**Background**
Small workshops load machines and fit small assemblies by hand at benches too crowded for a fenced robot. They need a six-axis collaborative robot arm with a two-finger gripper that stands on the bench beside a person.

**Goals**
- Reach 500 mm from the base axis with the tool pointing down, also at bench level.
- Carry 3 kg at the tool face, gripper included.
- Grip parts up to 95 mm wide. The gripper comes off without tools.
- Turn at 150°/s or more in the three main axes and 300°/s in the wrist.
- Turn 300° each way or more. The elbow needs 140° each way, and the last axis turns without end.
- Repeat a position within ±0.05 mm.
- Sense contact forces and torques at the tool.

**Constraints**
- 3,000 arms a year.
- Mass with gripper, without supply cable: 13.5 kg at most, so that one person can mount it.
- Foot within a 145 mm circle, cable entry apart. It mates with four M6 threads and two 5 mm dowels on a 110 mm circle.
- Tool face to ISO 9409-1-50-4-M6.
- The control box is given: 48 V DC limited to 6.3 A, and RS-485, through one 8 mm cable. Typical draw is 100 W. The box absorbs returned energy.
- No cable outside the arm between foot and tool end.
- If the supply fails at standstill, the arm holds its load. A gripped part sinks 50 mm at most.
- Indoor use, IP54, safety to ISO 10218-1.

# The design

## What the load asks of each axis

The gripper with its changer weighs 0.84 kg, which leaves 2.16 kg for the part. The worst case is the arm stretched out level. With the fingers nearly shut on a thin part, it lies 317 mm from the wrist 1 axis: √(85² + 305²), with 305 mm from the last wrist centre to the middle of the pads. The gripper's own centre lies about 188 mm out.

| Axis | Part + gripper | With the arm's weight (estimate) | Rated | Peak |
|---|---|---|---|---|
| Shoulder | 2.16·9.81·0.774 + 0.84·9.81·0.645 = 21.7 N m | 38 N m | 39 | 54 |
| Elbow | 14.5 N m | 20 N m | 27 | 37 |
| Wrist 1 | 8.3 N m | 8.7 N m | 8.9 | 11 |

The rating is the lesser of the gear's average torque and what the motor gives through 100:1 at 70 %. At the shoulder the motor gives 0.6·100·0.7 = 42 N m, so the gear's 39 N m counts. The base lifts no weight, and wrists 2 and 3 need less than wrist 1 from the same joint.

## Links that reach 500 mm at the bench

Upper arm and forearm are 243.55 and 213.2 mm between axes, and the wrist adds 85.35 mm. With the arm level and the tool hanging down past the edge of the bench, the tool axis reaches √(542² + 131²) = 558 mm. With the fingertips at bench level it still reaches about 525 mm.

| Choice | Option | Result |
|---|---|---|
| Gear | Planetary, 3 arcmin of backlash | 0.5 mm of play at 0.58 m; out |
| | **Strain wave, 100:1** | No backlash, hollow centre |
| Joint sizes | One large size throughout | Gears, motors and bearings add 1.9 kg, giving 13.7 kg; wrists alone add 7.5 N m at the shoulder; out |
| | **Three sizes** | 11.84 kg |
| Elbow | Forearm outside the upper arm | With the wrist still turned outward, axis 5 lies 317 mm beside axis 1, too wide a sweep for a crowded bench; 3 kg twists the upper tube with 5.8 N m; out |
| | **Forearm turned back inward** | Axis 5 lies 131 mm beside axis 1; 0.3 N m |
| Brake | Friction disc | Even dry, at friction 0.4, holding 0.5 N m on the shaft takes 0.5/(2·0.4·0.012) = 52 N of spring, which the magnet must lift; out |
| | **Pin and slipping star** | The magnet works against 1 N |

## One joint, built three times

From the output end come flange, crossed roller bearing, strain wave gear, motor, brake, board and cap. The housing is a tee of Ø90, Ø75 or Ø63, with a port for the next link. Radial screws join a spigot to each collar. The torque is highest, up to 91 N m plus gear friction, when a large joint's brake catches. Leaving that friction out, the ten M4 screws of its output face then carry 91/0.040/10 = 228 N each.

The upper tube, Ø66 with a Ø54 bore, sees the same 91 N m over 15.6 cm³, or 5.8 MPa. Strength is no issue, so the joint ends set its size.

Each joint has an absolute encoder on the motor shaft and another on the output. The output's 19 bits resolve 0.007 mm at 0.58 m.

## Holding the load without power

A spring pushes a Ø3 pin between the ten arms of a star on the motor shaft. If the pin lands on top of an arm, it waits for the next one, so the shaft turns up to 36°, which is 0.36° at the joint. Shoulder, elbow and wrist 1 together let the part sink 4.9 + 3.3 + 2.0 = 10.2 mm.

The star is clamped by a disc spring and is meant to slip before the gear suffers. With 252 N, two faces, a radius of about 12 mm and friction of 0.10, the shoulder holds about 60 N m. At 0.15 it holds about 91 N m, against the gear's momentary limit of 110 N m. The falling arm drives the gear backwards, so gear friction adds to the load on its teeth. Whether the total stays under the limit has to be worked out before the spring is settled.

But the star also slips while it catches the falling arm. At friction 0.10, with gear friction left out, the part then sinks 4.9·60/(60 − 38) + 3.3·39/(39 − 20) + 2.0·12.6/(12.6 − 8.7) = 27 mm. Once wear and shimming have taken 12 % off the spring's force, it sinks 4.9·53/(53 − 38) + 3.3·34/(34 − 20) + 2.0·11.1/(11.1 − 8.7) = 35 mm. Four arms, and springs with a sixth less force, would make that 102 mm when new and about twice as much when worn. Whether the pin drops into the narrow gaps at speed has to be tested.

## Wires that turn with the joints

The capsule slip ring that fits in a wrist's wire tube bears 1.5 A. That suits only axis 6, which passes 0.4 A to the tool. The other joints pass up to 6.3 A, so their leads twist inside a fixed length of wire tube. In wrist 1 the tube runs on by 25 mm, so that the lead twists over a greater length.

Supply wires up to wrist 1 bear the box's limit. Finer leads follow 4 A and 0.75 A fuses. Every lead between joints ends in a plug, so a joint comes off whole.

## Feeling contact at the tool

An aluminium flexure with four spokes, 3 wide and 3.5 high, carries the tool flange. The full load held sideways puts about 5.6 N m on it. Two spokes take that as 151 N each, which bends an 8 mm spoke to about 100 MPa.

## Processes for 3,000 arms

| Pieces | Material | Process and what it asks |
|---|---|---|
| Six joint housings | aluminium A380 | Die casting; straight cores, up to 2° draft, 0.5 mm stock on seats |
| Elbow bend | aluminium A356 | Gravity die casting; its curved hollow needs a lost core |
| Base | aluminium 6061-T6 | Forged, turned; pockets milled for the M6 heads |
| Upper and forearm tubes, bearing plates, tool housing, tool flange | aluminium 6061-T6 | Turned, then drilled or milled |
| Output flanges, flexure | aluminium 7075-T6 | Turned, then drilled or milled |
| Motor shafts, brake hubs, clamp rings | alloy steel 42CrMo4 | Turned; journals ground |
| Wire tubes | stainless steel 304 | Turned, ground |
| Brake stars | stainless spring steel 301 | Stamped |
| Pressure plates | spring steel | Stamped |
| Bearing retainers | stainless steel 304 | Stamped, countersunk |
| Brake guides | sintered steel | Sintered, tapped |
| Caps | PP | Injection moulded; 1.6 mm wall, drafted |
| Flat rings; slide rings | rubber NBR; PTFE | Moulded; turned |
| Cover plates; base cover and flange disc | aluminium 5052-H32 | Stamped; laser cut |
| Cap gaskets | foam | Die cut |
| Drive boards, tool board | FR4 | Placed and reflowed |

Gears, motors, bearings, shaft seals, encoders, solenoids, slip ring, quick changer and gripper are bought.

## Building and opening it

1. Build the rotor on the bench with its bearings and brake clutch, and test the slip torque.
2. Put it in from the cap side. Fit gear, output bearing and flange from the output side.
3. Add brake guide, board, solenoid, output encoder and cover plate.
4. Join the links outward from the base: feed the plug through, drive the radial screws, and stretch the flat ring over them.
5. Fit sensor and tool flange, then caps, base cover and gripper.

For service, a cap's three screws expose the board. The solenoid comes off before the board, because the board's hole does not pass its leads.

## Against the brief

| Target | Verdict |
|---|---|
| Reach 500 mm | Met: 558 mm, about 525 mm at the bench |
| 3 kg with gripper | Met at the tool face: about 34 of 39 N m at the shoulder. With the part in the fingers to be tested: 38 of 39 N m there and 8.7 of 8.9 N m at wrist 1, a margin smaller than the doubt in the estimated link weights. A firm hold on a heavy part in a quick move is missed |
| 95 mm parts, gripper off without tools | Met: 110 mm stroke, latch |
| 150 and 300°/s | To be tested; drives are set for 180 and 360°/s |
| Ranges | Met by the joints: ±360°, elbow about ±160°, kept to ±140° by its safety limit, last axis endless; the bench and the arm's own links block part of this in some poses; life of the twisting leads to be tested |
| ±0.05 mm | To be tested |
| Contact sensing | To be tested |
| 13.5 kg | Met: 11.84 kg |
| Foot and tool face | Met: Ø128; both hole patterns as given |
| 48 V, 6.3 A, 100 W typical | Supply, RS-485 and the 8 mm cable fit; typical draw to be tested |
| No outside cable | Met; only the gripper's short lead shows, at the tool end |
| Holds its load, sinks 50 mm at most | Joints hold even with a worn clutch: 53 N m against 38, 34 against 20, 11.1 against 8.7. Whether the gripper keeps its grip without current isn't shown; its lead screw must lock. Sinking to be tested: 10.2 mm of free travel, plus clutch slip as it is caught, makes 27 mm, or 35 mm with a worn clutch, if the pin drops into the first gap |
| IP54, ISO 10218-1 | To be tested |
| 3,000 a year | Processes chosen for it |

These weak spots stay open:
- Shoulder and wrist 1 have almost no continuous margin when stretched out. Acceleration draws on peak torque. The links have to be weighed before release; if they exceed the estimate, these joints need stronger gears and motors.
- The supply gives 302 W, so the joints can't all run at full power together. The controller must share it out, and the speeds that this leaves under load have to be worked out.
- There are no hard stops, so software must keep the elbow from striking, which it would do at about 160°. The model shows this free travel, as the limit is set in the controller. A hand can be crushed in that fold: even at 140° only about 60 mm stays open, and a hand needs 100 mm. So the limit is safety-rated and set at 140°, and the closing force must be safely limited to 140 N, the most that ISO/TS 15066 allows on a hand. That force limit isn't in the model yet. Both limits have to be tested.
- At friction 0.3 the gripper's 40 N holds 2·40·0.3 = 24 N against the part's 21 N. Smooth heavy parts need shaped fingertips. A quick move can still throw a part, so a firm hold is missed. The gripper must press with 2·21/(2·0.3) = 70 N; it pinches harder, and any weight it gains comes off the part. Which gripper does that on the tool socket's 0.6 A, and how large and heavy it is, has to be worked out. Until then only parts up to 24/(2·9.81) = 1.2 kg may be moved quickly.
- The tool flange's O-ring bridges the force sensor and takes a small share of the load. That share and its friction have to be measured; if they hide light contact, the seal must be made softer.

## Weak grip

The model that follows still has the 40 N gripper. That holds up its release.

design.py (build123d, millimetres) builds the pieces and their assembly, and ends with product, the parts list, where each made piece names the folder of its shop programs. Its other words: bodies: what moves as one, the first standing still; joins: how the copies of a body hold; joints: a tree, each at 0 in the pose drawn; stops: copies that meet at the end of a range; loops: pins that close a linkage; couples: gears, screws, belts and cables; order: each copy with the way it comes from, and how far; show: about six seconds of the product at work; stands: false if it is held, hung or bolted down; mounted: what a wall, door or bench holds; yearly: how many are made in a year; spec: the ratings, loads, sizes and flows of such a product; drives: what moves each axis; tools: tool points with their payload; harnesses: wires and cables with their ends, holds and runs, cut to length. Part 1 of 3:

FILE: design.py
"""Six-axis collaborative arm, 500 mm reach and 3 kg payload, with a quick changer and a two-finger gripper."""

import math
from collections import defaultdict
from types import SimpleNamespace

from build123d import *


# ---------------------------------------------------------------- axes and pose
SHOULDER_HEIGHT, UPPER_ARM, FOREARM = 151.85, 243.55, 213.2
UPPER_OFFSET, FOREARM_OFFSET, WRIST_OFFSET = 120, 27, 131.05  # beside axis 1
WRIST_2_LENGTH, WRIST_3_LENGTH = 85.35, 92.1
POSE = {"base": 0, "shoulder": -49, "elbow": 34, "wrist 1": -75, "wrist 2": -90, "wrist 3": 90}
AXIS_RANGE, ELBOW_RANGE = 360, 160  # the elbow's free travel; the controller's safety-rated limit is 140
RATIO = 100

# ---------------------------------------------------------------- common to all joints
GAP = 0.5  # between faces that turn past each other
PLAY, TIGHT, K5 = 0.04, 0.02, 0.01  # on the diameter of a pilot, a press fit and a bearing journal
SNUG = 0.01  # play on the diameter of the seats that centre the gear and the output encoder
LEAD = 0.3  # lead-in chamfer
STOCK, DRAFT = 0.5, 2  # machining stock and core draft of the die castings
SPLINE_PILOT = 3  # depth of the circular spline's seat
RING_WALL, RING_SKIRT, RING_GAP = 2, 0.7, 0.3  # flat ring; its skirt and the collar stay that far off the face that turns
RING_STRETCH, RING_SQUEEZE = 0.25, 0.35  # how far the flat ring is drawn into its collar and into the slide ring
SLIDE_WIDE, SLIDE_HIGH = 1.25, 1
RIM_STEP, RIM_HIGH = 0.4, 1.5  # the housing's spigot under the cap
GASKET, GASKET_SQUEEZED = 2, 1.35
CAP_WALL, CAP_SEAT, CAP_CROWN, BEAD_HIGH, BEAD_OUT, NOTCH_BLEND = 1.6, 2, 1, 4.5, 1, 1
CAP_RIB_D, CAP_RIB, LABEL_PAD, LABEL_FROM, LABEL_ARC, LABEL_DROP = 8, 0.7, 0.4, 143, 24, 5  # rib under the rear screw, and the label's pad beside it
BALL_BEARING_WIDTH, SEAL_WIDTH, WAVE_HIGH, WAVE_FREE = 5, 3, 1, 1.9
LIP, LIP_WIDE, NIP = 1, 1.2, 0.1  # the plate's lip under the rear bearing, and how far that bearing stands proud for its retainer
RETAINER, RETAINER_WIDE, RETAINER_HOLES, RETAINER_SCREW, RETAINER_N = 1.5, 7.25, 3.75, (2, 4), 3  # rim and holes are measured from the bearing
NUT_PITCH, RELIEF, RELIEF_DEEP, GEAR_LEAD = 0.5, 1.1, 0.35, 0.5  # the wave generator's nut, its thread's relief, and the lead into the cup
GEAR_DOWEL, GEAR_DOWEL_OUT, GEAR_DOWEL_DEEP = (2, 6), 1.9, 2  # pressed through the flexspline, and captive between blind holes in clamp ring and output bearing
GEAR_DOWEL_FREE = 2.2  # the clamp ring's holes for all but the first dowel
FLAT_PLAY = 0.2  # across the flats in the wave generator, which its round seat alone centres
PRESSURE_PLATE, HUB_FLAT, HUB_FLAT_Z, SPRING_LAND, SHIM = 0.5, 0.6, 0.8, 0.1, 0.3  # of the brake's clutch; the shim is picked from 0.1 to 0.5 to suit
PLATE, BOARD, COVER, STAR = 3, 1.6, 1, 1  # thicknesses
BOARD_POST, ENCODER_HIGH, ENCODER_GAP = 8, 2, 0.4
READER = (4, 7, 2.7)
TUBE_STEP, RING_HUB, RING_HIGH = 0.5, 2.5, 5  # the wire tube's step to the output encoder's seat; wall and height of that ring's hub
SET_SCREW, SET_SCREW_Z, SET_SCREW_ANGLE = (2, 3), 3.2, 210  # of that hub
BOARD_DOWEL, BOARD_DOWELS = (2, 14), (78, 282)
SOLENOID_D, SOLENOID_HIGH, SOLENOID_LEADS, SOLENOID_ANGLE, NOSE_M, NOSE_PITCH, NOSE_LONG = 13, 15, 12, 120, 6, 0.5, 2.5
BRAKE_PIN_D, PLUNGER_D, PLUNGER_LONG, BRAKE_STROKE, STAR_ARMS = 3, 6, 7, 2, 10
GUIDE_D, GUIDE_LOW, GUIDE_TOP, GUIDE_TAPPED = 12, 2.9, 10, 4  # boss of the brake guide, above the bearing plate
FOOT_X, FOOT_Y, FOOT_WIDE, FOOT_HIGH, GUIDE_SCREW = 5.5, 8.5, 6.6, 4, (3, 12)  # its foot, beside the pin
DOWEL_D, DOWEL_LENGTH = 3, 6
WIRE_SLOT, SLOT_ANGLE = 2.6, 240  # of the cover plates
PITCH = {2: 0.4, 2.5: 0.45, 3: 0.5, 4: 0.7, 5: 0.8, 6: 1}
CLEARANCE = {2: 2.4, 2.5: 2.9, 3: 3.4, 4: 4.5, 5: 5.5, 6: 6.6}
SOCKET_HEAD = {2: (3.8, 1.5), 2.5: (4.5, 2), 3: (5.5, 2.5), 4: (7, 3), 5: (8.5, 4), 6: (10, 5)}  # ISO 4762, all of class 12.9: head, key
BUTTON_HEAD = {2.5: (4.7, 1.4, 2.4), 3: (5.7, 1.65, 2.8)}  # ISO 7380 with Torx T8 and T10: head, height, recess
SUNK_HEAD, HEAD_LAND, HEAD_SUNK = {2: 3.8, 3: 5.6, 4: 7.5}, 0.1, 0.2  # DIN 965


def joint_size(**sizes):
    """A joint's sizes, and the heights that follow from them. Its origin is where axis and port cross; the cap is at +z, the port at +x."""
    j = SimpleNamespace(**sizes)
    j.r, j.end = j.d / 2, -j.out
    j.collar_r, j.collar_high = j.r - RING_WALL, j.band - RING_GAP
    j.spigot_r, j.face_screw_z = j.collar_r - j.collar_wall, SUNK_HEAD[j.face_screw[0]] / 2 + 0.4
    j.flange_z, j.flange_top = j.end - j.band, j.end - GAP
    j.web_z = j.flange_top - j.web
    j.roller_z = j.end + GAP
    j.roller_top = j.roller_z + j.roller_width
    j.flex_z = j.roller_top - 3
    j.clamp_z, j.spline_z = j.flex_z + j.boss, j.flex_z + j.cup
    j.boss_screw_z = j.flex_z - j.race_web
    j.nut_z = j.spline_z + j.nut_sunk
    j.nose_z = j.nut_z - j.nut_high
    j.wall_z = j.spline_z + j.spline_width
    j.floor_z = j.wall_z + 2 * j.spline_screw[0]
    j.seal_z, j.preload_z, j.rotor_z = j.wall_z + 1, j.wall_z + 4.2, j.wall_z + 11.5
    j.front_z = j.preload_z + WAVE_HIGH
    j.seal_r, j.ball_r, j.hub_r = j.shaft_d / 2 + 3, j.shaft_d / 2 + 4.5, j.shaft_d / 2 + 1.5
    j.clutch_r, j.pressure_r = j.hub_r + 3, j.hub_r + 3.3
    j.stack_z, j.stack_top = j.rotor_z + j.overhang, j.rotor_z + j.overhang + j.stack
    j.rotor_top = j.stack_top + j.overhang
    j.rear_z = j.rotor_top + GAP + LIP
    j.rear_top, j.plate_z, j.star_z = j.rear_z + BALL_BEARING_WIDTH, j.rear_z + 3.5, j.rear_z + 8
    j.plate_top, j.plate_r = j.plate_z + PLATE, j.post_r + 3
    j.spring_z = j.star_z + STAR + PRESSURE_PLATE
    j.clip_z, j.encoder_z = j.spring_z + j.spring_high + SHIM, j.star_z + 3.8
    j.shaft_top = j.encoder_z + ENCODER_HIGH - j.tube_ball[1]
    j.board_z = j.plate_top + BOARD_POST
    j.board_top = j.board_z + BOARD
    j.cover_z = j.board_top + j.cover_post
    j.cap_z = j.cover_z + COVER + j.cap_post
    j.tube_z, j.ring_z, j.tube_top = j.web_z + COVER, j.board_top + 0.3, j.cover_z - 1.3
    return j


LARGE = joint_size(
    name="Large", d=90, out=59, port=51, band=10, blend=6, rim=31.5, tilt=19, top=54, cap_round=7,
    post_r=37.5, posts=(60, 180, 300), post_m=3, rated=39, peak=54, speed=180,
    wall=3.2, sleeve=2.3, collar_wall=3, face_screw=(4, 10), face_n=10, ribs=(210, 270), plate_screws=(240,),
    web=5, dish_d=57, pilot_d=29, flange_pcd=46, flange_screw=(4, 12), flange_n=8, tube_d=10, grommet=(6, 2.6), tube_ball=(15, 4),
    roller_d=82, race_d=60, roller_width=13, roller_pcd=72, roller_screw=(4, 16), roller_n=8, roller_grams=(215, 255),
    gear="cup component set 17", spline_d=60, spline_width=6.5, spline_pcd=54, spline_screw=(3, 12), spline_n=12, gear_grams=(75, 30, 45),
    teeth_d=43.2, cup=21.4, boss_d=27.2, boss=3, boss_pcd=19, boss_screw=(5, 12), boss_n=6, gear_average=39,
    clamp=5, race_web=4, dowel_pcd=22, dowel_n=2, nose_d=15, nose_flats=14, nut=18, nut_high=4, nut_sunk=0,
    motor_d=60, stack=13, overhang=2, winding=4.5, motor_rim=1.8, air_d=43, rotor_bore=33, torque=0.6, amps=4.8, motor_grams=(88, 76, 65),
    shaft_d=17, shaft_bore=11, ball="6803", clip=(19, 1.2), motor_ring_d=30, output_ring_d=20, wave=0.3, clutch=(0.47, 1.15, 252), spring_high=0.6, shim_d=28,
    port_floor=18, pin_r=27.5, flat=32, cover_post=10, cap_post=10)
MEDIUM = joint_size(
    name="Medium", d=75, out=48, port=42.5, band=7.5, blend=5, rim=30, tilt=14, top=54, cap_round=7,
    post_r=30.5, posts=(60, 180, 300), post_m=3, rated=27, peak=37, speed=180,
    wall=2.8, sleeve=3.6, collar_wall=2.5, face_screw=(3, 8), face_n=8, ribs=(270,), plate_screws=(240,),
    web=3, dish_d=48, pilot_d=28, flange_pcd=40, flange_screw=(3, 8), flange_n=10, tube_d=10, grommet=(6, 2.6), tube_ball=(15, 4),
    roller_d=71, race_d=52, roller_width=12, roller_pcd=65, roller_screw=(2.5, 12), roller_n=12, roller_grams=(150, 165),
    gear="short cup component set 17", spline_d=60, spline_width=5, spline_pcd=54, spline_screw=(3, 10), spline_n=8, gear_grams=(50, 18, 32),
    teeth_d=43.2, cup=7.5, boss_d=27.2, boss=2.5, boss_pcd=19.5, boss_screw=(4, 10), boss_n=8, gear_average=27,
    clamp=3.5, race_web=4, dowel_pcd=23, dowel_n=2, nose_d=15, nose_flats=14, nut=18, nut_high=2.5, nut_sunk=1.5,
    motor_d=50, stack=14, overhang=2, winding=4, motor_rim=1.6, air_d=35, rotor_bore=26, torque=0.42, amps=4.4, motor_grams=(69, 52, 49),
    shaft_d=17, shaft_bore=11, ball="6803", clip=(19, 1.2), motor_ring_d=30, output_ring_d=20, wave=0.3, clutch=(0.42, 1.04, 162), spring_high=0.6, shim_d=28,
    port_floor=22.5, pin_r=23.5, flat=27, cover_post=15, cap_post=10)
SMALL = joint_size(
    name="Small", d=63, out=44.5, port=33.35, band=7.5, blend=2.5, rim=26, tilt=12, top=44.5, cap_round=5.5,
    post_r=25, posts=(60, 180, 300), post_m=2.5, rated=8.9, peak=11, speed=360,
    wall=2.5, sleeve=2.3, collar_wall=2.5, face_screw=(3, 8), face_n=8, ribs=(270,), plate_screws=(240,),
    web=3, dish_d=36, pilot_d=19, flange_pcd=29, flange_screw=(3, 8), flange_n=6, tube_d=8, grommet=(4.5, 2.1), tube_ball=(12, 3.5),
    roller_d=57, race_d=39, roller_width=9, roller_pcd=49, roller_screw=(3, 12), roller_n=6, roller_grams=(85, 70),
    gear="cup component set 11", spline_d=40, spline_width=5, spline_pcd=35, spline_screw=(2.5, 10), spline_n=6, gear_grams=(25, 10, 15),
    teeth_d=28, cup=17.2, boss_d=17.5, boss=2.4, boss_pcd=13, boss_screw=(2.5, 8), boss_n=6, gear_average=8.9,
    clamp=3.5, race_web=2.8, dowel_pcd=13, dowel_n=3, nose_d=11, nose_flats=10.2, nut=14, nut_high=4, nut_sunk=0,
    motor_d=40, stack=10.5, overhang=0.75, winding=3.6, motor_rim=1.5, air_d=25.5, rotor_bore=17, torque=0.13, amps=1.8, motor_grams=(39, 34, 22),
    shaft_d=12, shaft_bore=8.6, ball="6801", clip=(14.3, 1), motor_ring_d=22, output_ring_d=15, wave=0.25, clutch=(0.32, 0.77, 66), spring_high=0.45, shim_d=21,
    port_floor=19, pin_r=17.8, flat=22, cover_post=6, cap_post=5)
LONG_PORT = WRIST_OFFSET - FOREARM_OFFSET + SMALL.flange_z  # of wrist 2's housing
STEM, STEM_PLUG = 25, 3  # wrist 1's wire tube runs on into that port and ends in a plug, so that its wires twist over a greater length
SLIP_RING_D, SLIP_RING_NECK, SLIP_RING_LONG, SLIP_ROTOR_LONG = 5.5, 6.4, 11, 4

# ---------------------------------------------------------------- base, tubes and elbow bend
BASE_D, BASE_SKIRT, BASE_CONE = 128, 20, 74
BASE_HIGH = SHOULDER_HEIGHT + LARGE.flange_z
BASE_PCD, BASE_DOWEL, BASE_DOWEL_DEEP = 110, 5, 8
POCKET_ROOT, POCKET_ROUND, POCKET_HALF_ANGLE = 48, 8.5, 64
POCKET_BREAK = 0.4  # on the outer edge of each pocket's floor
BASE_BORE, BASE_RECESS_D, BASE_RECESS, BASE_COVER, BASE_COVER_PCD, BASE_COVER_N = 76, 98, 4, 1.5, 90, 6
BASE_SEAL_D, BASE_SEAL_DEEP = 83, 1.15  # seat of the O-ring 80 x 1.5
LEDGE_BORE, LEDGE_Z, LEDGE, EARTH_PCD, EARTH_ANGLES, EARTH_SCREW, LUG = 52, 43, 8, 62, (210, 330), (4, 8), 0.8  # the ledge for the earth and screen lugs
GLAND_M, GLAND_PITCH, GLAND_Z, GLAND_SEAT, GLAND_SEAT_D, CABLE_D = 16, 1.5, 13, 62, 23, 8
GLAND_TAPPED, CABLE_HOLE = 12.5, 12  # the thread ends short of the O-ring's seat; the hole beyond it passes the cable's plug
UPPER_TUBE_D, UPPER_TUBE_BORE, FOREARM_TUBE_D, FOREARM_TUBE_BORE = 66, 54, 53, 44
BEND_UP, BEND_ALONG = UPPER_OFFSET - FOREARM_OFFSET + MEDIUM.flange_z, 43
UPPER_TUBE_LONG, FOREARM_TUBE_LONG = UPPER_ARM - LARGE.port - MEDIUM.port, FOREARM - BEND_ALONG - SMALL.port
BEND_WALL, BEND_STRAIGHT = 6, 2

# ---------------------------------------------------------------- tool end; z = 0 is the shoulder of its collar
TOOL_FACE, TOOL_PLATE, TOOL_SEAM, TOOL_SOCKET_Z = -WRIST_3_LENGTH - SMALL.flange_z, 6.5, 0.4, -10.5
ISO_PCD, ISO_M, ISO_RECESS_D, ISO_RECESS, ISO_DOWEL = 50, 6, 31.5, 6.5, 6  # ISO 9409-1-50-4-M6
ISO_SPOT_D, ISO_SPOT = 10, 0.4
ISO_DEEP, HEAD_POCKET_D, HEAD_POCKET = 10, 7, 3.6  # blind threads; room for the heads of the sensor screws
TOOL_BORE, TOOL_BOARD_Z, TOOL_BOARD_D, TOOL_BOARD_PCD, TOOL_BOARD_SCREWS = 46, -4.5, 45, 38, (60, 180, 300)
TOOL_LUG_D, TOOL_LUG_ROOT = 5, 4.5  # the board rests on a lug under each screw, where it has no copper
SENSOR_D, SENSOR_TOP, SENSOR_THICK, SENSOR_PCD, SENSOR_N = 58, -22, 5, 52, 8
SENSOR_HUB_D, SENSOR_HUB_PCD, SENSOR_PILOT, SPOKE, SPOKE_HIGH, WINDOW_ROUND, FOIL = 29, 20, 10, 3, 3.5, 3, 0.3
RIM_DOWEL, HUB_DOWEL = (0, SENSOR_PCD / 2), (SENSOR_HUB_PCD / 2, 0)  # clock the flexure to the housing, and the flange to the flexure
TOOL_STEP_D, TOOL_STEP, TOOL_MOUTH, TOOL_SCREW_GRIP, TOOL_DISC = 57.6, 2.2, 60, 2.4, 0.5
SOCKET_M, SOCKET_PITCH, SOCKET_SEAT, SOCKET_FLAT, SOCKET_HIGH, PLUG_LONG = 8, 0.5, 29.5, 11, 7.3, 22

# ---------------------------------------------------------------- quick changer and gripper; z runs from the tool face to the fingertips
CHANGER_D, CHANGER_HIGH, CHANGER_FLOOR, CHANGER_PLATE = 71, 13.6, 3, 7
CHANGER_SOCKET = (-45, 8, 5)
HOLDER, HOLDER_X, LEAD_D = (10, 14, 12), 40, 4.9  # the clip opposite that socket, and the gripper's lead in it
BRACKET_D, BRACKET_TOP, EAR_D, EAR_Z, EAR_THICK = 64, 27, 37, 47, 7
GRIPPER_WIDE, GRIPPER_THICK, GRIPPER_HEAD, GRIPPER_START, GRIPPER_END = 54, 34, 64, 29, 145
INNER_PIVOT, OUTER_PIVOT, FINGER_SLOT_Z = (7.5, 134), (17, 119), 111
LINK_LONG, LINK_WIDE, LINK_THICK, LINK_PIN = 55, 6, 12, 3
LINK_WINDOW, LINK_WINDOW_Z = (LINK_WIDE, 9, 42), 27  # the finger cover shows through the outer link
FINGER_ANGLE, FINGER_SHUT, FINGER_OPEN = 27, -1.5, 76.5  # 110 mm stroke
PAD_THICK, PAD_WIDE, PAD_LONG, PAD_START, PAD_FACE = 11, 20, 30, 9, -6
TIP_BACK, TIP_BACK_Z, EAR_CAP_D = (21, 8), 23, 12  # the steel that shows on a pad's back; the pivot's head in each ear

UP, DOWN = (Align.CENTER, Align.CENTER, Align.MIN), (Align.CENTER, Align.CENTER, Align.MAX)


# ================================================================ helpers
def polar(radius, angle):
    return radius * math.cos(math.radians(angle)), radius * math.sin(math.radians(angle))


def circle_of(pcd, count, start=None):
    """Points on a bolt circle; unless told otherwise they straddle the x axis."""
    return [polar(pcd / 2, (180 / count if start is None else start) + k * 360 / count) for k in range(count)]


def slope(height, angle=DRAFT):
    return height * math.tan(math.radians(angle))


def section(points, plane=Plane.XZ):
    """A closed outline. A third number breaks that corner: a chamfer if positive, a radius if negative."""
    corners, rounds = [], []
    for k, point in enumerate(points):
        here, size = Vector(point[:2]), point[2] if len(point) > 2 else 0
        if size > 0:
            corners += [here + (Vector(points[n % len(points)][:2]) - here).normalized() * size for n in (k - 1, k + 1)]
        else:
            corners.append(here)
            rounds += [(here, -size)] if size else []
    face = Face(Wire.make_polygon(corners))
    for here, radius in rounds:
        face = face.fillet_2d(radius, [face.vertices().sort_by_distance(here)[0]])
    return plane * face


def ring(bore, outside, z0, z1, edge=0):
    """The section of a plain ring."""
    return section([(bore / 2, z0, edge if bore else 0), (outside / 2, z0, edge), (outside / 2, z1, edge), (bore / 2, z1, edge if bore else 0)])


def at_height(points, z):
    return [(x, y, z) for x, y in points]


def posts(j):
    return [polar(j.post_r, angle) for angle in j.posts]


def plate_holes(j):
    return [polar(j.post_r, angle) for angle in j.posts + j.plate_screws]


def board_dowels(j):
    return [polar(j.post_r, angle) for angle in BOARD_DOWELS]


def retainer_screws(j):
    return circle_of(2 * (j.ball_r + RETAINER_HOLES), RETAINER_N)


def gear_dowels(j):
    return circle_of(j.dowel_pcd, j.dowel_n, 0)


def two_flats(diameter, across):
    """A round hole with a flat on either side in y."""
    with BuildSketch() as hole:
        Circle(diameter / 2)
        Rectangle(2 * diameter, across, mode=Mode.INTERSECT)
    return hole.sketch


def brake_frame(j):
    """Where the brake pin's axis meets the bearing plate, with x pointing outward."""
    return Rot(0, 0, SOLENOID_ANGLE) * Pos(j.pin_r, 0, j.plate_top)


def guide_screws(j):
    return [tuple((brake_frame(j) * Pos(FOOT_X, y)).position)[:2] for y in (-FOOT_Y, FOOT_Y)]


def port_frame(length):
    """The shoulder of a housing's side port, with z pointing out of it."""
    return Pos(length, 0, 0) * Rot(0, 90, 0)


def far_end(length):
    return Pos(0, 0, length) * Rot(180, 0, 0)


def face_screws(j, radius, frame=Location()):
    """The radial screws of a joint face at that radius, each with z pointing outward."""
    return [frame * Rot(0, 0, (k + 0.5) * 360 / j.face_n) * Pos(radius, 0, j.face_screw_z) * Rot(0, 90, 0) for k in range(j.face_n)]


def countersink_d(m):
    return SUNK_HEAD[m] + 2 * (HEAD_LAND + HEAD_SUNK)


def collar_holes(j, frame):
    """Countersunk holes round a collar."""
    hole_r, sink_r = CLEARANCE[j.face_screw[0]] / 2, countersink_d(j.face_screw[0]) / 2 + 0.1
    with Locations(face_screws(j, j.collar_r + 0.1, frame)):
        Cylinder(hole_r, j.collar_wall + 1, align=DOWN, mode=Mode.SUBTRACT)
        Cone(1, sink_r, sink_r - 1, align=DOWN, mode=Mode.SUBTRACT)


def spigot_threads(j, frame):
    """Tapped holes round a spigot."""
    with Locations(face_screws(j, j.spigot_r + 0.1, frame)):
        Cylinder(j.face_screw[0] / 2, j.face_screw[1] + 2.5, align=DOWN, mode=Mode.SUBTRACT)


def collar_points(j, z=0):
    """A collar's section, from its outer root over its end to its inner root."""
    return [(j.collar_r, z), (j.collar_r, z + j.collar_high), (j.spigot_r, z + j.collar_high, 0.5), (j.spigot_r, z)]


def rim_plane(j, lift=0):
    """The slanted plane on which cap and housing meet."""
    return Plane(Pos(0, 0, j.rim) * Rot(0, -j.tilt, 0)).offset(lift)


# ================================================================ joint housings
CORE_TOP = 60


def housing_skin(j, port):
    """The tee as cast, without its hollows."""
    with BuildPart() as step:
        revolve(section([(j.r - RIM_STEP + slope(j.rim, 0.5), 0), (j.d, 0), (j.d, CORE_TOP), (j.r - RIM_STEP - slope(CORE_TOP - j.rim, 0.5), CORE_TOP)]), Axis.Z)
        split(bisect_by=rim_plane(j), keep=Keep.TOP)
    with BuildPart() as tee:
        with Locations((0, 0, j.end - STOCK)):
            Cylinder(j.r, j.out + CORE_TOP, rotation=(0, 0, 180), align=UP)
        with Locations(port_frame(0)):
            Cylinder(j.r - 0.3, port + j.band, rotation=(0, 0, 180), align=UP)
        fillet(tee.edges().filter_by(GeomType.BSPLINE), j.blend if port == j.port else 8)
        split(bisect_by=Plane.YZ.offset(port + STOCK), keep=Keep.BOTTOM)
        split(bisect_by=rim_plane(j, RIM_HIGH), keep=Keep.BOTTOM)
        add(step.part, mode=Mode.SUBTRACT)
        with Locations(port_frame(port)):
            Cone(j.collar_r + STOCK + slope(j.band), j.collar_r + STOCK, j.band, align=UP)
    return tee.part


def gear_core(j):
    """The hollow for output bearing and gear, with a boss for each screw of the bearing"""
    mouth, seat, roof = j.roller_d / 2 - 0.3, j.roller_top - STOCK, j.wall_z - SPLINE_PILOT
    neck = mouth - slope(seat - j.end)
    with BuildPart() as core:
        revolve(section([(0, j.end - 1), (mouth, j.end - 1), (neck - slope(roof + 1.5 - seat), roof + 1.5, -1.5), (j.spline_d / 2 + 1.5, roof), (j.spline_d / 2 - STOCK, roof),
                         (j.spline_d / 2 - STOCK - 0.1, j.wall_z - STOCK), (j.shaft_d / 2 + 0.6, j.wall_z - STOCK), (j.shaft_d / 2 + 0.4, j.seal_z + STOCK), (0, j.seal_z + STOCK)]), Axis.Z)
        with BuildSketch(Plane.XY.offset(seat)):
            with PolarLocations(j.roller_pcd / 2 + 4, j.roller_n, 180 / j.roller_n):
                SlotCenterToCenter(8, j.roller_screw[0] + 3)
        extrude(amount=roof - seat + 2, taper=-1.2, mode=Mode.SUBTRACT)
    return core.part


def room_r(j, z):
    """The housing's inner radius behind the gear wall."""
    return j.r - j.wall + slope(z - j.rim, 1.5)


def motor_core(j):
    """The hollow for motor and electronics. It leaves the bearing hub, the stator's sleeve, bosses and ribs"""
    motor_r, hub_top, top = j.motor_d / 2, j.front_z + 4.8, j.plate_z + STOCK
    under, span = motor_r - j.motor_rim + 0.45, j.r - motor_r - 2
    guide = [math.degrees(math.atan2(y, x)) for x, y in guide_screws(j)]
    with BuildPart() as core:
        revolve(section([(0, j.seal_z + STOCK), (j.seal_r - 0.7, j.seal_z + STOCK), (j.seal_r - 0.4, j.preload_z + STOCK), (j.ball_r - 0.7, j.preload_z + STOCK), (j.ball_r - 0.35, hub_top),
                         (j.ball_r + 2.5, hub_top), (j.ball_r + 2.9, j.floor_z, -1), (under, j.floor_z, -0.6), (under + 0.3, j.stack_z + STOCK), (motor_r - 0.7, j.stack_z + STOCK),
                         (motor_r - 0.2, top), (motor_r + j.sleeve, top), (motor_r + j.sleeve + slope(top - j.floor_z), j.floor_z - 1.5, -1.2), (room_r(j, j.floor_z - 1.5), j.floor_z - 1.5, -1.2),
                         (room_r(j, CORE_TOP), CORE_TOP), (0, CORE_TOP)]), Axis.Z)
        for angles, width, z in ((j.posts + j.plate_screws, j.post_m + 2.5, top), (guide, GUIDE_SCREW[0] + 2.5, top), (j.ribs, 1.6, top - 2)):
            with BuildSketch(Plane.XY.offset(z).rotated((180, 0, 0))):
                with Locations([Rot(0, 0, -angle) * Pos(motor_r + 2 + span / 2, 0) for angle in angles]):
                    Rectangle(span, width)
            extrude(amount=z - j.floor_z + 2, taper=-1.5, mode=Mode.SUBTRACT)
        with BuildSketch(Plane.XY.offset(j.stack_top + 0.5)):  # way for the motor's leads
            with Locations((motor_r - 1, 0)):
                Rectangle(10, 24)
        extrude(amount=top - j.stack_top, taper=-DRAFT)
    return core.part


def port_core(j, port):
    """The ribbed hollow of the side port. It opens into the motor's room for the wires"""
    floor, mouth = j.port_floor, port + j.band + 1
    with BuildPart() as core:
        revolve(section([(0, floor), (j.spigot_r - 1 - slope(port - floor), floor, -1), (j.spigot_r - 1, port + STOCK), (j.spigot_r - 0.7, port + STOCK), (j.spigot_r - 0.3, mouth), (0, mouth)],
                        Plane(port_frame(0) * Rot(90, 0, 0))), Axis.X)
        with BuildSketch(Plane(port_frame(port - 1) * Rot(180, 0, 0))):
            with Locations([Rot(0, 0, angle) * Pos(0.8 * j.spigot_r, 0) for angle in (-120, -45, 45, 120)]):
                Rectangle(0.5 * j.spigot_r, 2)
        extrude(amount=port - floor, taper=-DRAFT, mode=Mode.SUBTRACT)
        revolve(section([(0, -CORE_TOP), (j.r - 0.5, -CORE_TOP), (j.r - 0.5, j.floor_z + 1, -1), (room_r(j, j.floor_z + 1), j.floor_z + 1), (room_r(j, CORE_TOP), CORE_TOP), (0, CORE_TOP)]),
                Axis.Z, mode=Mode.SUBTRACT)
    return core.part


def gear_bores(j):
    """Seats of output bearing and circular spline, from the output end inward"""
    roller_r, spline_r = j.roller_d / 2, j.spline_d / 2
    return [(roller_r + LEAD, j.end), (roller_r, j.end + LEAD), (roller_r, j.roller_top), (spline_r + LEAD, j.roller_top), (spline_r + LEAD, j.wall_z - SPLINE_PILOT),
            (spline_r, j.wall_z - SPLINE_PILOT + LEAD), (spline_r, j.wall_z), (j.shaft_d / 2 + 1, j.wall_z)]


def motor_bores(j):
    """Seats of bearing plate, stator, front bearing and seal, from the cap inward"""
    motor_r, hub_top = (j.motor_d + PLAY) / 2, j.front_z + 4.8
    return [(j.plate_r + 0.3, j.plate_z + 2), (j.plate_r + 0.3, j.plate_z), (motor_r + 0.5, j.plate_z), (motor_r, j.plate_z - 0.5), (motor_r, j.stack_z), (j.ball_r + LEAD, j.stack_z),
            (j.ball_r + LEAD, hub_top), (j.ball_r + SNUG / 2, hub_top - LEAD), (j.ball_r + SNUG / 2, j.preload_z), (j.seal_r + LEAD, j.preload_z), (j.seal_r, j.preload_z - LEAD), (j.seal_r, j.seal_z), (j.shaft_d / 2 + 1, j.seal_z)]


def housing_threads(j):
    """Tapped holes along the axis: places, height of the face, direction, thread, depth"""
    return [(circle_of(j.roller_pcd, j.roller_n), j.roller_top, 1, j.roller_screw[0], 2 * j.roller_screw[0] + 3),
            (circle_of(j.spline_pcd, j.spline_n, 0), j.wall_z, 1, j.spline_screw[0], j.floor_z - j.wall_z + 2),
            (plate_holes(j), j.plate_z, -1, j.post_m, 8), (guide_screws(j), j.plate_z, -1, GUIDE_SCREW[0], 8)]


def make_housing(j, port=None):
    port = port or j.port
    skin, cores = housing_skin(j, port), [gear_core(j), motor_core(j), port_core(j, port)]
    with BuildPart() as housing:
        add(skin)
        for core in cores:
            add(core, mode=Mode.SUBTRACT)
        revolve(section([(0, j.end - 1), (j.d, j.end - 1), (j.d, j.end), *gear_bores(j), *motor_bores(j)[::-1], (0, j.plate_z + 2)]), Axis.Z, mode=Mode.SUBTRACT)
        revolve(section([(0, port + j.band + 1), (j.d, port + j.band + 1), (j.d, port), *collar_points(j, port), (0, port)], Plane(port_frame(0) * Rot(90, 0, 0))), Axis.X, mode=Mode.SUBTRACT)
        collar_holes(j, port_frame(port))
        for places, z, way, thread, depth in housing_threads(j):
            with Locations(at_height(places, z)):
                Cylinder(thread / 2, depth, align=UP if way > 0 else DOWN, mode=Mode.SUBTRACT)
    return housing.part


# ================================================================ caps and seals
def cap_dome(j, wall):
    """The cap's drafted dome with its screw notches; with a wall, the room inside it."""
    r, top, seat = j.r - 0.6 - wall, j.top - wall, j.cap_z + (0 if wall else CAP_SEAT)
    with BuildPart() as dome:
        revolve(section([(0, 0), (r + slope(j.rim, 1.5), 0), (r - slope(top - j.rim, 1.5), top - CAP_CROWN, wall - j.cap_round), (j.r / 2, top, -100), (0, top)], Plane.XZ.rotated((0, 0, 135))), Axis.Z)
        with BuildSketch(Plane.XY.offset(seat)):
            with Locations([Rot(0, 0, angle) * Pos(j.post_r + 5, 0) for angle in j.posts]):
                SlotCenterToCenter(10, BUTTON_HEAD[j.post_m][0] + 1.2 + 2 * wall)
        extrude(amount=j.top - seat, taper=-3, mode=Mode.SUBTRACT)
        if not wall:
            fillet(dome.edges(Select.NEW).filter_by_position(Axis.Z, seat + 0.01, top), NOTCH_BLEND)
    return dome.part


def cap_skin(j):
    dome, high = cap_dome(j, 0), j.top - CAP_CROWN - j.cap_round
    side, pad = j.r - 0.6 + slope(j.rim, 1.5), high - LABEL_DROP
    with BuildPart() as skin:
        Cone(j.r + BEAD_OUT + slope(j.rim, 0.7), j.r + BEAD_OUT - slope(CORE_TOP - j.rim, 0.7), CORE_TOP, rotation=(0, 0, 135), align=UP)
        split(bisect_by=rim_plane(j, BEAD_HIGH), keep=Keep.BOTTOM)
        fillet(skin.faces().sort_by(Axis.Z)[-1].edges(), 1)
        add(dome)
        with Locations((CAP_RIB_D / 2 - CAP_RIB - side, 0)):
            Cone(CAP_RIB_D / 2, CAP_RIB_D / 2 - slope(high, 1.5), high, align=UP)
        revolve(section([(side - 3, 0), (side + LABEL_PAD, 0), (side + LABEL_PAD - slope(pad, 1.5), pad), (side - 3, pad + 2)], Plane.XZ.rotated((0, 0, LABEL_FROM))), Axis.Z, LABEL_ARC)
        split(bisect_by=rim_plane(j), keep=Keep.TOP)
    return skin.part


def cap_room(j):
    """All that the mould's core forms: the room, the seat for rim and gasket, and the screw holes."""
    dome, seat_r = cap_dome(j, CAP_WALL), j.r - RIM_STEP + 0.2
    with BuildPart() as room:
        Cone(seat_r + slope(j.rim, 0.7), seat_r - slope(CORE_TOP - j.rim, 0.7), CORE_TOP, rotation=(0, 0, 135), align=UP)
        split(bisect_by=rim_plane(j, RIM_HIGH + GASKET_SQUEEZED), keep=Keep.BOTTOM)
        add(dome)
        with Locations(at_height(posts(j), j.cap_z - 1)):
            Cone(CLEARANCE[j.post_m] / 2 + 0.1, CLEARANCE[j.post_m] / 2, CAP_SEAT + 1, align=UP)
    return room.part


def make_cap(j):
    skin, room = cap_skin(j), cap_room(j)
    with BuildPart() as cap:
        add(skin)
        add(room, mode=Mode.SUBTRACT)
    return cap.part


def gasket_radii(j):
    """Long and short radius of the gasket's outer and inner edge."""
    return [(r / math.cos(math.radians(j.tilt)), r) for r in (j.r - 0.8, j.r - j.wall)]


def make_gasket(j):
    outer, inner = gasket_radii(j)
    with BuildPart() as gasket:
        with BuildSketch():
            Ellipse(*outer)
            Ellipse(*inner, mode=Mode.SUBTRACT)
        extrude(amount=GASKET)
    return gasket.part


def make_flat_ring(j):
    """Covers the screws, and presses the slide ring against the next link. Its skirt hides that ring."""
    bore, skirt, step = j.collar_r - RING_STRETCH, j.r - RING_SKIRT, j.band - SLIDE_HIGH + RING_SQUEEZE
    with BuildPart() as band:
        revolve(section([(bore, 0), (j.r, 0), (j.r, j.collar_high), (skirt, j.collar_high), (skirt, step), (bore, step)]), Axis.Z)
    return band.part


def make_slide_ring(j):
    """The endless face seal on the end of a collar, and all that rubs there"""
    with BuildPart() as slide:
        revolve(ring(2 * j.collar_r, 2 * (j.collar_r + SLIDE_WIDE), j.band - SLIDE_HIGH, j.band), Axis.Z)
    return slide.part


# ================================================================ made parts of the drives
def flange_profile(j, stem=0):
    """The wire tube stands on a floor that carries the grommet. For a tube with a stem the bore goes through."""
    r, dish_r, tube_r = j.spigot_r - PLAY / 2, j.dish_d / 2, j.tube_d / 2
    floor = [(tube_r, j.web_z, 0.5)] if stem else [(tube_r, j.tube_z), (j.grommet[0] / 2, j.tube_z), (j.grommet[0] / 2, j.web_z)]
    return [(r, j.flange_z, 0.4), (r, j.flange_top, LEAD), ((j.pilot_d - PLAY) / 2, j.flange_top), ((j.pilot_d - PLAY) / 2, j.flange_top + 1.3, LEAD), (tube_r, j.flange_top + 1.3, LEAD),
            *floor, (dish_r, j.web_z), (dish_r, j.flange_z, LEAD)]


def make_output_flange(j, stem=0):
    with BuildPart() as flange:
        revolve(section(flange_profile(j, stem)), Axis.Z)
        with Locations(face_screws(j, j.spigot_r + 0.1, Pos(0, 0, j.flange_z))):
            Cylinder(j.face_screw[0] / 2, j.face_screw[1] - 0.6, align=DOWN, mode=Mode.SUBTRACT)
        with Locations(circle_of(j.flange_pcd, j.flange_n)):
            Hole(CLEARANCE[j.flange_screw[0]] / 2)
        with Locations((j.flange_pcd / 2, 0)):
            Hole(DOWEL_D / 2)
    return flange.part


def wire_tube_profile(j, stem=0):
    """Its foot is pressed into the flange, its shank slides through the tube bearing, and the output encoder sits on its shoulder. A stem is left as thick as the stock."""
    foot, shank, seat, bore = (j.tube_d + TIGHT + K5) / 2, (j.tube_d - SNUG) / 2, (j.tube_d - TUBE_STEP - SNUG) / 2, j.tube_d / 2 - 1
    upper = [(foot, j.flange_top + 2), (shank, j.flange_top + 2), (shank, j.ring_z), (seat, j.ring_z), (seat, j.tube_top, 0.2), (bore, j.tube_top, 0.2)]
    if stem:
        return [(foot, j.web_z), *upper, (bore, j.web_z - stem, LEAD), (bore + 2, j.web_z - stem, LEAD), (bore + 2, j.web_z)]
    return [(foot, j.tube_z, 0.2), *upper, (bore, j.tube_z)]


def make_wire_tube(j, stem=0):
    with BuildPart() as tube:
        revolve(section(wire_tube_profile(j, stem)), Axis.Z)
    return tube.part


def shaft_profile(j):
    """From the front: thread, relief and seat for the wave generator, front journal, the rotor's seat, rear journal."""
    journal, nose, seat, abut = (j.shaft_d + K5) / 2, (j.nose_d - SNUG) / 2, (j.rotor_bore - PLAY) / 2, j.shaft_d / 2 + 1.3
    front, top, relief = j.front_z + BALL_BEARING_WIDTH, j.shaft_top, j.tube_ball[0] / 2 - 0.7
    crest, root, neck = j.nose_d / 2, j.nose_d / 2 - RELIEF_DEEP, j.nut_z - 0.1
    return [(crest, j.nose_z, RELIEF_DEEP), (crest, neck), (root, neck), (root, neck + RELIEF), (nose, neck + RELIEF), (nose, j.wall_z - GAP), (journal, j.wall_z - GAP, 0.15), (journal, front),
            (abut, front), (abut, front + GAP), (seat + 0.8, front + GAP), (seat + 0.8, j.rotor_z), (seat, j.rotor_z), (seat, j.rotor_top, LEAD), (abut, j.rotor_top), (abut, j.rear_z),
            (journal, j.rear_z), (journal, top, LEAD), (relief, top), (relief, top - GAP), (j.shaft_bore / 2, top - GAP), (j.shaft_bore / 2, j.nose_z)]


def make_motor_shaft(j):
    with BuildPart() as shaft:
        revolve(section(shaft_profile(j)), Axis.Z)
        with Locations((0, 0, j.wall_z - GAP)), GridLocations(0, j.nose_flats + j.nose_d, 1, 2):  # these flats drive the wave generator
            Box(j.nose_d, j.nose_d, j.wall_z - j.nose_z, align=DOWN, mode=Mode.SUBTRACT)
    return shaft.part


def clamp_profile(j):
    bore, rim, top = j.tube_d / 2 + 0.25, j.boss_d / 2, j.clamp_z + j.clamp
    return [(rim, j.clamp_z, LEAD), (rim, top), (bore, top), (bore, j.clamp_z)]


def make_clamp_ring(j):
    """Lies on the flexspline's boss inside the cup, so that the output bearing is bolted on from outside, after the gear has been meshed.
    Until then the first dowel holds it by a press fit. The others only clock it, in clearance holes."""
    first, *others = at_height(gear_dowels(j), j.clamp_z)
    with BuildPart() as clamp:
        revolve(section(clamp_profile(j)), Axis.Z)
        with Locations(at_height(circle_of(j.boss_pcd, j.boss_n), j.clamp_z)):
            Hole(j.boss_screw[0] / 2)
        with Locations(first):
            Cylinder((GEAR_DOWEL[0] - K5) / 2, GEAR_DOWEL_DEEP, align=UP, mode=Mode.SUBTRACT)
        with Locations(others):
            Cylinder(GEAR_DOWEL_FREE / 2, GEAR_DOWEL_DEEP, align=UP, mode=Mode.SUBTRACT)
    return clamp.part


def plate_profile(j):
    """The rear bearing stands on its lip, and the retainer lies in its recess."""
    spigot, low, recess, floor = (j.motor_d + PLAY - SNUG) / 2, j.rear_z - LIP, j.ball_r + RETAINER_WIDE + 0.15, j.rear_top - NIP
    return [(j.ball_r + 2.5, low, LEAD), (j.ball_r + 2.5, j.plate_z - 1.5), (spigot, j.plate_z - 1.5, LEAD), (spigot, j.plate_z), (j.plate_r, j.plate_z, LEAD), (j.plate_r, j.plate_top, LEAD),
            (recess, j.plate_top, LEAD), (recess, floor), (j.ball_r + SNUG / 2, floor, LEAD), (j.ball_r + SNUG / 2, j.rear_z), (j.ball_r - LIP_WIDE, j.rear_z), (j.ball_r - LIP_WIDE, low)]


def make_bearing_plate(j):
    with BuildPart() as plate:
        revolve(section(plate_profile(j)), Axis.Z)
        split(bisect_by=Plane.YZ.offset(j.flat), keep=Keep.BOTTOM)  # the wires pass here
        for places, size in ((plate_holes(j), CLEARANCE[j.post_m]), (guide_screws(j), CLEARANCE[GUIDE_SCREW[0]]), (board_dowels(j), BOARD_DOWEL[0]), (retainer_screws(j), RETAINER_SCREW[0])):
            with Locations(places):
                Hole(size / 2)
    return plate.part


def make_bearing_retainer(j):
    """Clamps the rear bearing's outer ring on the plate's lip. That bearing takes the gear's thrust both ways, 64 N at the large joint's peak torque."""
    m = RETAINER_SCREW[0]
    with BuildPart() as retainer:
        Cylinder(j.ball_r + RETAINER_WIDE, RETAINER, align=UP)
        Hole(j.ball_r - LIP_WIDE)
        with Locations(at_height(retainer_screws(j), RETAINER)):
            CounterSinkHole(CLEARANCE[m] / 2, countersink_d(m) / 2, counter_sink_angle=90)
    return retainer.part


def hub_profile(j):
    """The brake hub; z = 0 is the face that the star rubs on."""
    neck, seat, groove, clip = j.shaft_d / 2 + 1.3, j.hub_r - PLAY / 2, j.clip[0] / 2, j.clip_z - j.star_z
    low, top = j.rear_top - j.star_z, j.encoder_z + ENCODER_HIGH - j.star_z
    bearing, bore, end = (j.tube_ball[0] - K5) / 2, (j.shaft_d - TIGHT) / 2, j.shaft_top - j.star_z + LEAD
    return [(neck, low), (neck, -1), (j.clutch_r, -1), (j.clutch_r, 0), (seat, 0), (seat, clip - 0.1), (groove, clip - 0.1), (groove, clip + j.clip[1]), (seat, clip + j.clip[1]),
            (seat, top, LEAD), (bearing, top, LEAD), (bearing, end), (bore, end), (bore, low, LEAD)]


def make_brake_hub(j):
    with BuildPart() as hub:
        revolve(section(hub_profile(j)), Axis.Z)
        with Locations((0, 0, HUB_FLAT_Z)), GridLocations(0, 4 * j.hub_r - 2 * HUB_FLAT, 1, 2):  # these flats drive the pressure plate
            Box(2 * j.hub_r, 2 * j.hub_r, j.hub_r, align=UP, mode=Mode.SUBTRACT)
    return hub.part


def pressure_plate_hole(j):
    """Its diameter, and its width across the flats."""
    return star_bore(j), star_bore(j) - 2 * HUB_FLAT


def make_pressure_plate(j):
    """Turns with the hub, so that only the star's two faces rub when the clutch slips."""
    hole = two_flats(*pressure_plate_hole(j))
    with BuildPart() as plate:
        Cylinder(j.pressure_r, PRESSURE_PLATE, align=UP)
        extrude(hole, PRESSURE_PLATE, mode=Mode.SUBTRACT)
    return plate.part


def star_outline(j):
    """Corners of the brake star, each with its radius."""
    root, tip = 1.4 * j.hub_r + 1.7, j.pin_r + BRAKE_PIN_D / 2
    arm = [(root, -2.5, 1.5), (tip, -1.5, 0.8), (tip, 1.5, 0.8), (root, 2.5, 1.5)]
    return [(*tuple(Vector(x, y).rotate(Axis.Z, k * 360 / STAR_ARMS))[:2], r) for k in range(STAR_ARMS) for x, y, r in arm]


def star_bore(j):
    return 2 * j.hub_r + 0.2


def make_brake_star(j):
    with BuildPart() as star:
        extrude(section([(x, y, -r) for x, y, r in star_outline(j)], Plane.XY), STAR, dir=(0, 0, 1))
        Hole(star_bore(j) / 2)
    return star.part


def guide_foot():
    return Pos(FOOT_X, 0) * SlotCenterToCenter(2 * FOOT_Y, FOOT_WIDE, rotation=90)


def make_brake_guide():
    """Reaches over the brake star, guides the pin just above it and carries the solenoid. Its screws take the blow into the housing."""
    foot = guide_foot()
    with BuildPart() as guide:
        extrude(foot, FOOT_HIGH)
        with Locations((0, 0, GUIDE_LOW)):
            Cylinder(GUIDE_D / 2, GUIDE_TOP - GUIDE_LOW, align=UP)
        with Locations((FOOT_X, -FOOT_Y), (FOOT_X, FOOT_Y)):
            Hole(CLEARANCE[GUIDE_SCREW[0]] / 2)
        with Locations((0, 0, GUIDE_TOP)):
            CounterBoreHole(BRAKE_PIN_D / 2, NOSE_M / 2, GUIDE_TAPPED)
    return guide.part


def cover_outline(j):
    """Corners of the cover plate, each with its radius: a hub for the grommet, and an arm to each post."""
    corners, step = [], 180 / len(j.posts)
    for angle in j.posts:
        corners += [(*tuple(Vector(j.post_r + j.post_m / 2 + 1.7, y).rotate(Axis.Z, angle))[:2], 2.5) for y in (-3.2, 3.2)]
        corners.append((*polar(j.tube_d * 0.7, angle + step), 10))
    return corners


def make_cover_plate(j, hole=None, slot=WIRE_SLOT):
    """The slot lets it come off the wires sideways."""
    with BuildPart() as cover:
        extrude(section([(x, y, -r) for x, y, r in cover_outline(j)], Plane.XY), COVER, dir=(0, 0, 1))
        Hole((hole or j.grommet[0]) / 2)
        with Locations(Rot(0, 0, SLOT_ANGLE) * Pos(j.tube_d, 0)):
            Box(2 * j.tube_d, slot, COVER, align=UP, mode=Mode.SUBTRACT)
        with Locations(posts(j)):
            Hole(j.post_m / 2 + 0.1)
    return cover.part


def board_holes(j):
    """The large ones pass over the output encoder's ring and the brake guide, so that the board lifts off once the solenoid is unscrewed. Two dowels place its encoder readers."""
    return [(0, 0, j.output_ring_d + 1), (*polar(j.pin_r, SOLENOID_ANGLE), SOLENOID_D + 0.6), *[(x, y, j.post_m + 0.2) for x, y in posts(j)], *[(x, y, BOARD_DOWEL[0] + 0.05) for x, y in board_dowels(j)]]


def board_plugs(j):
    """Where a drive board's sockets stand: x, y and the direction of their row. Under the low cap of a small joint, J1 and J2 lie flat."""
    if j is SMALL:
        return {"J1": (*polar(21.3, 245), 155), "J2": (13.7, 3.5, 90), "J3": (17.5, -9.6, 90), "J4": (1.4, 22, 90)}
    return {"J1": (*polar(0.7 * j.post_r, SLOT_ANGLE), 150), "J2": (j.flat - 7, 0.3 * j.flat, 90), "J3": (j.flat - 7, -0.33 * j.flat, 90), "J4": (*polar(j.post_r - 4, 155), 65)}


def make_drive_board(j):
    with BuildPart() as board:
        Cylinder(j.plate_r + 0.2, BOARD, align=UP)
        split(bisect_by=Plane.YZ.offset(j.flat), keep=Keep.BOTTOM)
        for x, y, d in board_holes(j):
            with Locations((x, y)):
                Hole(d / 2)
    return board.part


# ================================================================ base, tubes and elbow bend
BASE_COVER_SCREWS = circle_of(BASE_COVER_PCD, BASE_COVER_N, 0)
EARTH_SCREWS = [polar(EARTH_PCD / 2, angle) for angle in EARTH_ANGLES]

def base_profile():
    return [(BASE_D / 2, 0, 0.5), (BASE_D / 2, BASE_SKIRT + 2, -10), (LARGE.r, BASE_CONE, -10), (LARGE.r, BASE_HIGH, LEAD), *collar_points(LARGE, BASE_HIGH), (LARGE.spigot_r - 4, BASE_HIGH, 0.5),
            (LARGE.spigot_r - 4, LEDGE_Z + LEDGE), (LEDGE_BORE / 2, LEDGE_Z + LEDGE, 0.5), (LEDGE_BORE / 2, LEDGE_Z, 0.5), (BASE_BORE / 2, LEDGE_Z),
            (BASE_BORE / 2, BASE_RECESS + BASE_SEAL_DEEP), (BASE_SEAL_D / 2, BASE_RECESS + BASE_SEAL_DEEP),
            (BASE_SEAL_D / 2, BASE_RECESS), (BASE_RECESS_D / 2, BASE_RECESS), (BASE_RECESS_D / 2, 0, 0.5)]


def pocket_outline():
    """A bolt pocket of the base: a wide vee with a round root, opening toward +x."""
    apex = POCKET_ROOT + POCKET_ROUND - POCKET_ROUND / math.sin(math.radians(POCKET_HALF_ANGLE))
    dx, dy = polar(40, POCKET_HALF_ANGLE)
    return [(apex + dx, dy), (apex, 0, -POCKET_ROUND), (apex + dx, -dy)]


def pocket_floor():
    """The section of the pockets' floors, with their broken edge."""
    low = BASE_SKIRT - POCKET_BREAK
    return [(LARGE.r, low), (BASE_D / 2, low), (BASE_D / 2 - POCKET_BREAK, BASE_SKIRT), (LARGE.r, BASE_SKIRT)]


def gland_frame():
    return Pos(0, GLAND_SEAT, GLAND_Z) * Rot(-90, 0, 0)


def make_base():
    with BuildPart() as base:
        revolve(section(base_profile()), Axis.Z)
        for k in range(4):
            extrude(section(pocket_outline(), Plane.XY.offset(BASE_SKIRT - POCKET_BREAK).rotated((0, 0, 45 + 90 * k))), BASE_CONE, dir=(0, 0, 1), mode=Mode.SUBTRACT)
        revolve(section(pocket_floor()), Axis.Z)
        with Locations(circle_of(BASE_PCD, 4)):
            Cylinder(CLEARANCE[6] / 2, BASE_SKIRT, align=UP, mode=Mode.SUBTRACT)
        with Locations(circle_of(BASE_PCD, 2, 0)):
            Cylinder(BASE_DOWEL / 2, BASE_DOWEL_DEEP, align=UP, mode=Mode.SUBTRACT)
        with Locations(at_height(BASE_COVER_SCREWS, BASE_RECESS)):
            Cylinder(1.5, 8, align=UP, mode=Mode.SUBTRACT)
        with Locations(at_height(EARTH_SCREWS, LEDGE_Z)):
            Cylinder(EARTH_SCREW[0] / 2, LEDGE, align=UP, mode=Mode.SUBTRACT)
        with Locations(gland_frame()):
            Cylinder(GLAND_SEAT_D / 2, 5, align=UP, mode=Mode.SUBTRACT)
            CounterBoreHole(CABLE_HOLE / 2, GLAND_M / 2, GLAND_TAPPED, 30)
        collar_holes(LARGE, Pos(0, 0, BASE_HIGH))
    return base.part


def make_base_cover():
    with BuildPart() as cover:
        Cylinder(BASE_RECESS_D / 2 - 0.3, BASE_COVER, align=UP)
        with Locations(BASE_COVER_SCREWS):
            Hole(CLEARANCE[3] / 2)
    return cover.part


def tube_end(j, d, flare):
    """A tube's outside from its spigot over the flared rim down to the tube."""
    return [(j.spigot_r - PLAY / 2, 0, 0.4), (j.spigot_r - PLAY / 2, j.band, 0), (j.r, j.band, LEAD), (j.r, j.band + 4.5, -3), (d / 2, j.band + 4.5 + flare, -6)]


def upper_tube_profile():
    far = [(r, UPPER_TUBE_LONG - z, edge) for r, z, edge in tube_end(MEDIUM, UPPER_TUBE_D, 5)[::-1]]
    return [*tube_end(LARGE, UPPER_TUBE_D, 11), *far, (UPPER_TUBE_BORE / 2, UPPER_TUBE_LONG, 0.5), (UPPER_TUBE_BORE / 2, 21), (LARGE.spigot_r - 7, 14), (LARGE.spigot_r - 7, 0, 0.5)]


def forearm_tube_profile():
    near = tube_end(SMALL, FOREARM_TUBE_D, 5)
    return [*near, *[(r, FOREARM_TUBE_LONG - z, edge) for r, z, edge in near[::-1]], (FOREARM_TUBE_BORE / 2, FOREARM_TUBE_LONG, 0.5), (FOREARM_TUBE_BORE / 2, 0, 0.5)]


def make_upper_tube():
    with BuildPart() as tube:
        revolve(section(upper_tube_profile()), Axis.Z)
        spigot_threads(LARGE, Location())
        spigot_threads(MEDIUM, far_end(UPPER_TUBE_LONG))
    return tube.part


def make_forearm_tube():
    with BuildPart() as tube:
        revolve(section(forearm_tube_profile()), Axis.Z)
        spigot_threads(SMALL, Location())
        spigot_threads(SMALL, far_end(FOREARM_TUBE_LONG))
    return tube.part


BEND_ENDS = [(MEDIUM, Pos(0, 0, BEND_UP)), (SMALL, port_frame(BEND_ALONG))]


def bend_body(wall):
    """A quarter turn that narrows from the elbow's diameter to the forearm's; with a wall, the room inside it."""
    along, up, steps = BEND_ALONG - BEND_STRAIGHT, BEND_UP - BEND_STRAIGHT, 10
    with BuildPart() as bend:
        for k in range(steps + 1):
            cos, sin = polar(1, 90 * k / steps)
            with BuildSketch(Plane((along * (1 - cos), 0, up * (1 - sin)), (cos, 0, sin), (sin, 0, -cos))):
                Circle(MEDIUM.r * cos**2 + SMALL.r * sin**2 - wall)
        loft()
        for j, frame in BEND_ENDS:
            extrude(bend.faces().filter_by(GeomType.PLANE).sort_by_distance(frame.position)[0], BEND_STRAIGHT)
    return bend.part


def make_elbow_bend():
    skin, room = bend_body(0), bend_body(BEND_WALL)
    with BuildPart() as bend:
        add(skin)
        add(room, mode=Mode.SUBTRACT)
        for j, frame in BEND_ENDS:
            revolve(section(collar_points(j), Plane(frame * Rot(90, 0, 0))), frame.z_axis)
            collar_holes(j, frame)
    return bend.part


# ================================================================ tool end
SENSOR_Z, TOOL_BACK = SENSOR_TOP - SENSOR_THICK, TOOL_FACE + TOOL_PLATE


def tool_housing_profile():
    end = TOOL_BACK + TOOL_SEAM
    return [(SMALL.r, end, LEAD), (SMALL.r, 0, LEAD), *collar_points(SMALL), (15, 0), (15, TOOL_BOARD_Z), (TOOL_BORE / 2, TOOL_BOARD_Z), (TOOL_BORE / 2, SENSOR_TOP, LEAD),
            (SENSOR_D / 2, SENSOR_TOP), (SENSOR_D / 2, TOOL_BACK + TOOL_STEP + GAP, LEAD), (TOOL_MOUTH / 2, TOOL_BACK + TOOL_STEP + GAP), (TOOL_MOUTH / 2, end, LEAD)]


def socket_frame():
    return Pos(0, 0, TOOL_SOCKET_Z) * port_frame(SOCKET_SEAT)


def tool_window():
    """Opens the floor between the lugs, clear of the board's tracks, vias and solder joints."""
    with BuildSketch() as window:
        Circle(TOOL_BOARD_D / 2)
        with Locations([Rot(0, 0, angle) * Pos(TOOL_BOARD_D / 2, 0) for angle in TOOL_BOARD_SCREWS]):
            SlotCenterToCenter(TOOL_BOARD_D - TOOL_BOARD_PCD, TOOL_LUG_D, mode=Mode.SUBTRACT)
        offset(amount=-TOOL_LUG_ROOT)
        offset(amount=TOOL_LUG_ROOT)
    return window.sketch


def make_tool_housing():
    window = tool_window()
    with BuildPart() as housing:
        revolve(section(tool_housing_profile(), Plane.YZ), Axis.Z)
        extrude(window, TOOL_BOARD_Z, mode=Mode.SUBTRACT)
        collar_holes(SMALL, Location())
        with Locations(socket_frame()):
            Box(SOCKET_FLAT, SMALL.d, 3, align=UP, mode=Mode.SUBTRACT)
            Cylinder(SOCKET_M / 2, 10, align=DOWN, mode=Mode.SUBTRACT)
        with Locations(at_height(circle_of(SENSOR_PCD, SENSOR_N), SENSOR_TOP)):
            Cylinder(1.5, 8, align=UP, mode=Mode.SUBTRACT)
        with Locations((*RIM_DOWEL, SENSOR_TOP)):
            Cylinder(DOWEL_D / 2, DOWEL_LENGTH / 2 + GAP, align=UP, mode=Mode.SUBTRACT)
        with Locations([polar(TOOL_BOARD_PCD / 2, angle) for angle in TOOL_BOARD_SCREWS]):
            Hole(1.25)
    return housing.part


def tool_board_holes():
    """The middle one passes the bus plug."""
    return [(0, 0, 11), *[(*polar(TOOL_BOARD_PCD / 2, angle), 2.7) for angle in TOOL_BOARD_SCREWS]]


def make_tool_board():
    with BuildPart() as board:
        Cylinder(TOOL_BOARD_D / 2, BOARD, align=UP)
        for x, y, d in tool_board_holes():
            with Locations((x, y)):
                Hole(d / 2)
    return board.part


def flexure_profile():
    return [((SENSOR_D - PLAY) / 2, SENSOR_Z, LEAD), ((SENSOR_D - PLAY) / 2, SENSOR_TOP, LEAD), (SENSOR_PILOT / 2, SENSOR_TOP), (SENSOR_PILOT / 2, SENSOR_Z, LEAD)]


def flexure_windows():
    with BuildSketch() as windows:
        Circle(TOOL_BORE / 2 - 0.5)
        Circle(SENSOR_HUB_D / 2, mode=Mode.SUBTRACT)
        with PolarLocations(0, 2, angular_range=180):
            Rectangle(SENSOR_D, SPOKE, mode=Mode.SUBTRACT)
        fillet(windows.vertices(), WINDOW_ROUND)
    return windows.sketch


def make_sensor_flexure():
    windows = flexure_windows()
    with BuildPart() as flexure:
        revolve(section(flexure_profile()), Axis.Z)
        extrude(windows, SENSOR_Z, mode=Mode.SUBTRACT)
        revolve(ring(SENSOR_HUB_D, TOOL_BORE - 1, SENSOR_Z, SENSOR_TOP - SPOKE_HIGH), Axis.Z, mode=Mode.SUBTRACT)
        with Locations(RIM_DOWEL, HUB_DOWEL):
            Hole(DOWEL_D / 2)
        with Locations(circle_of(SENSOR_PCD, SENSOR_N)):
            Hole(CLEARANCE[3] / 2)
        with Locations(circle_of(SENSOR_HUB_PCD, 4)):
            Hole(2)
    return flexure.part
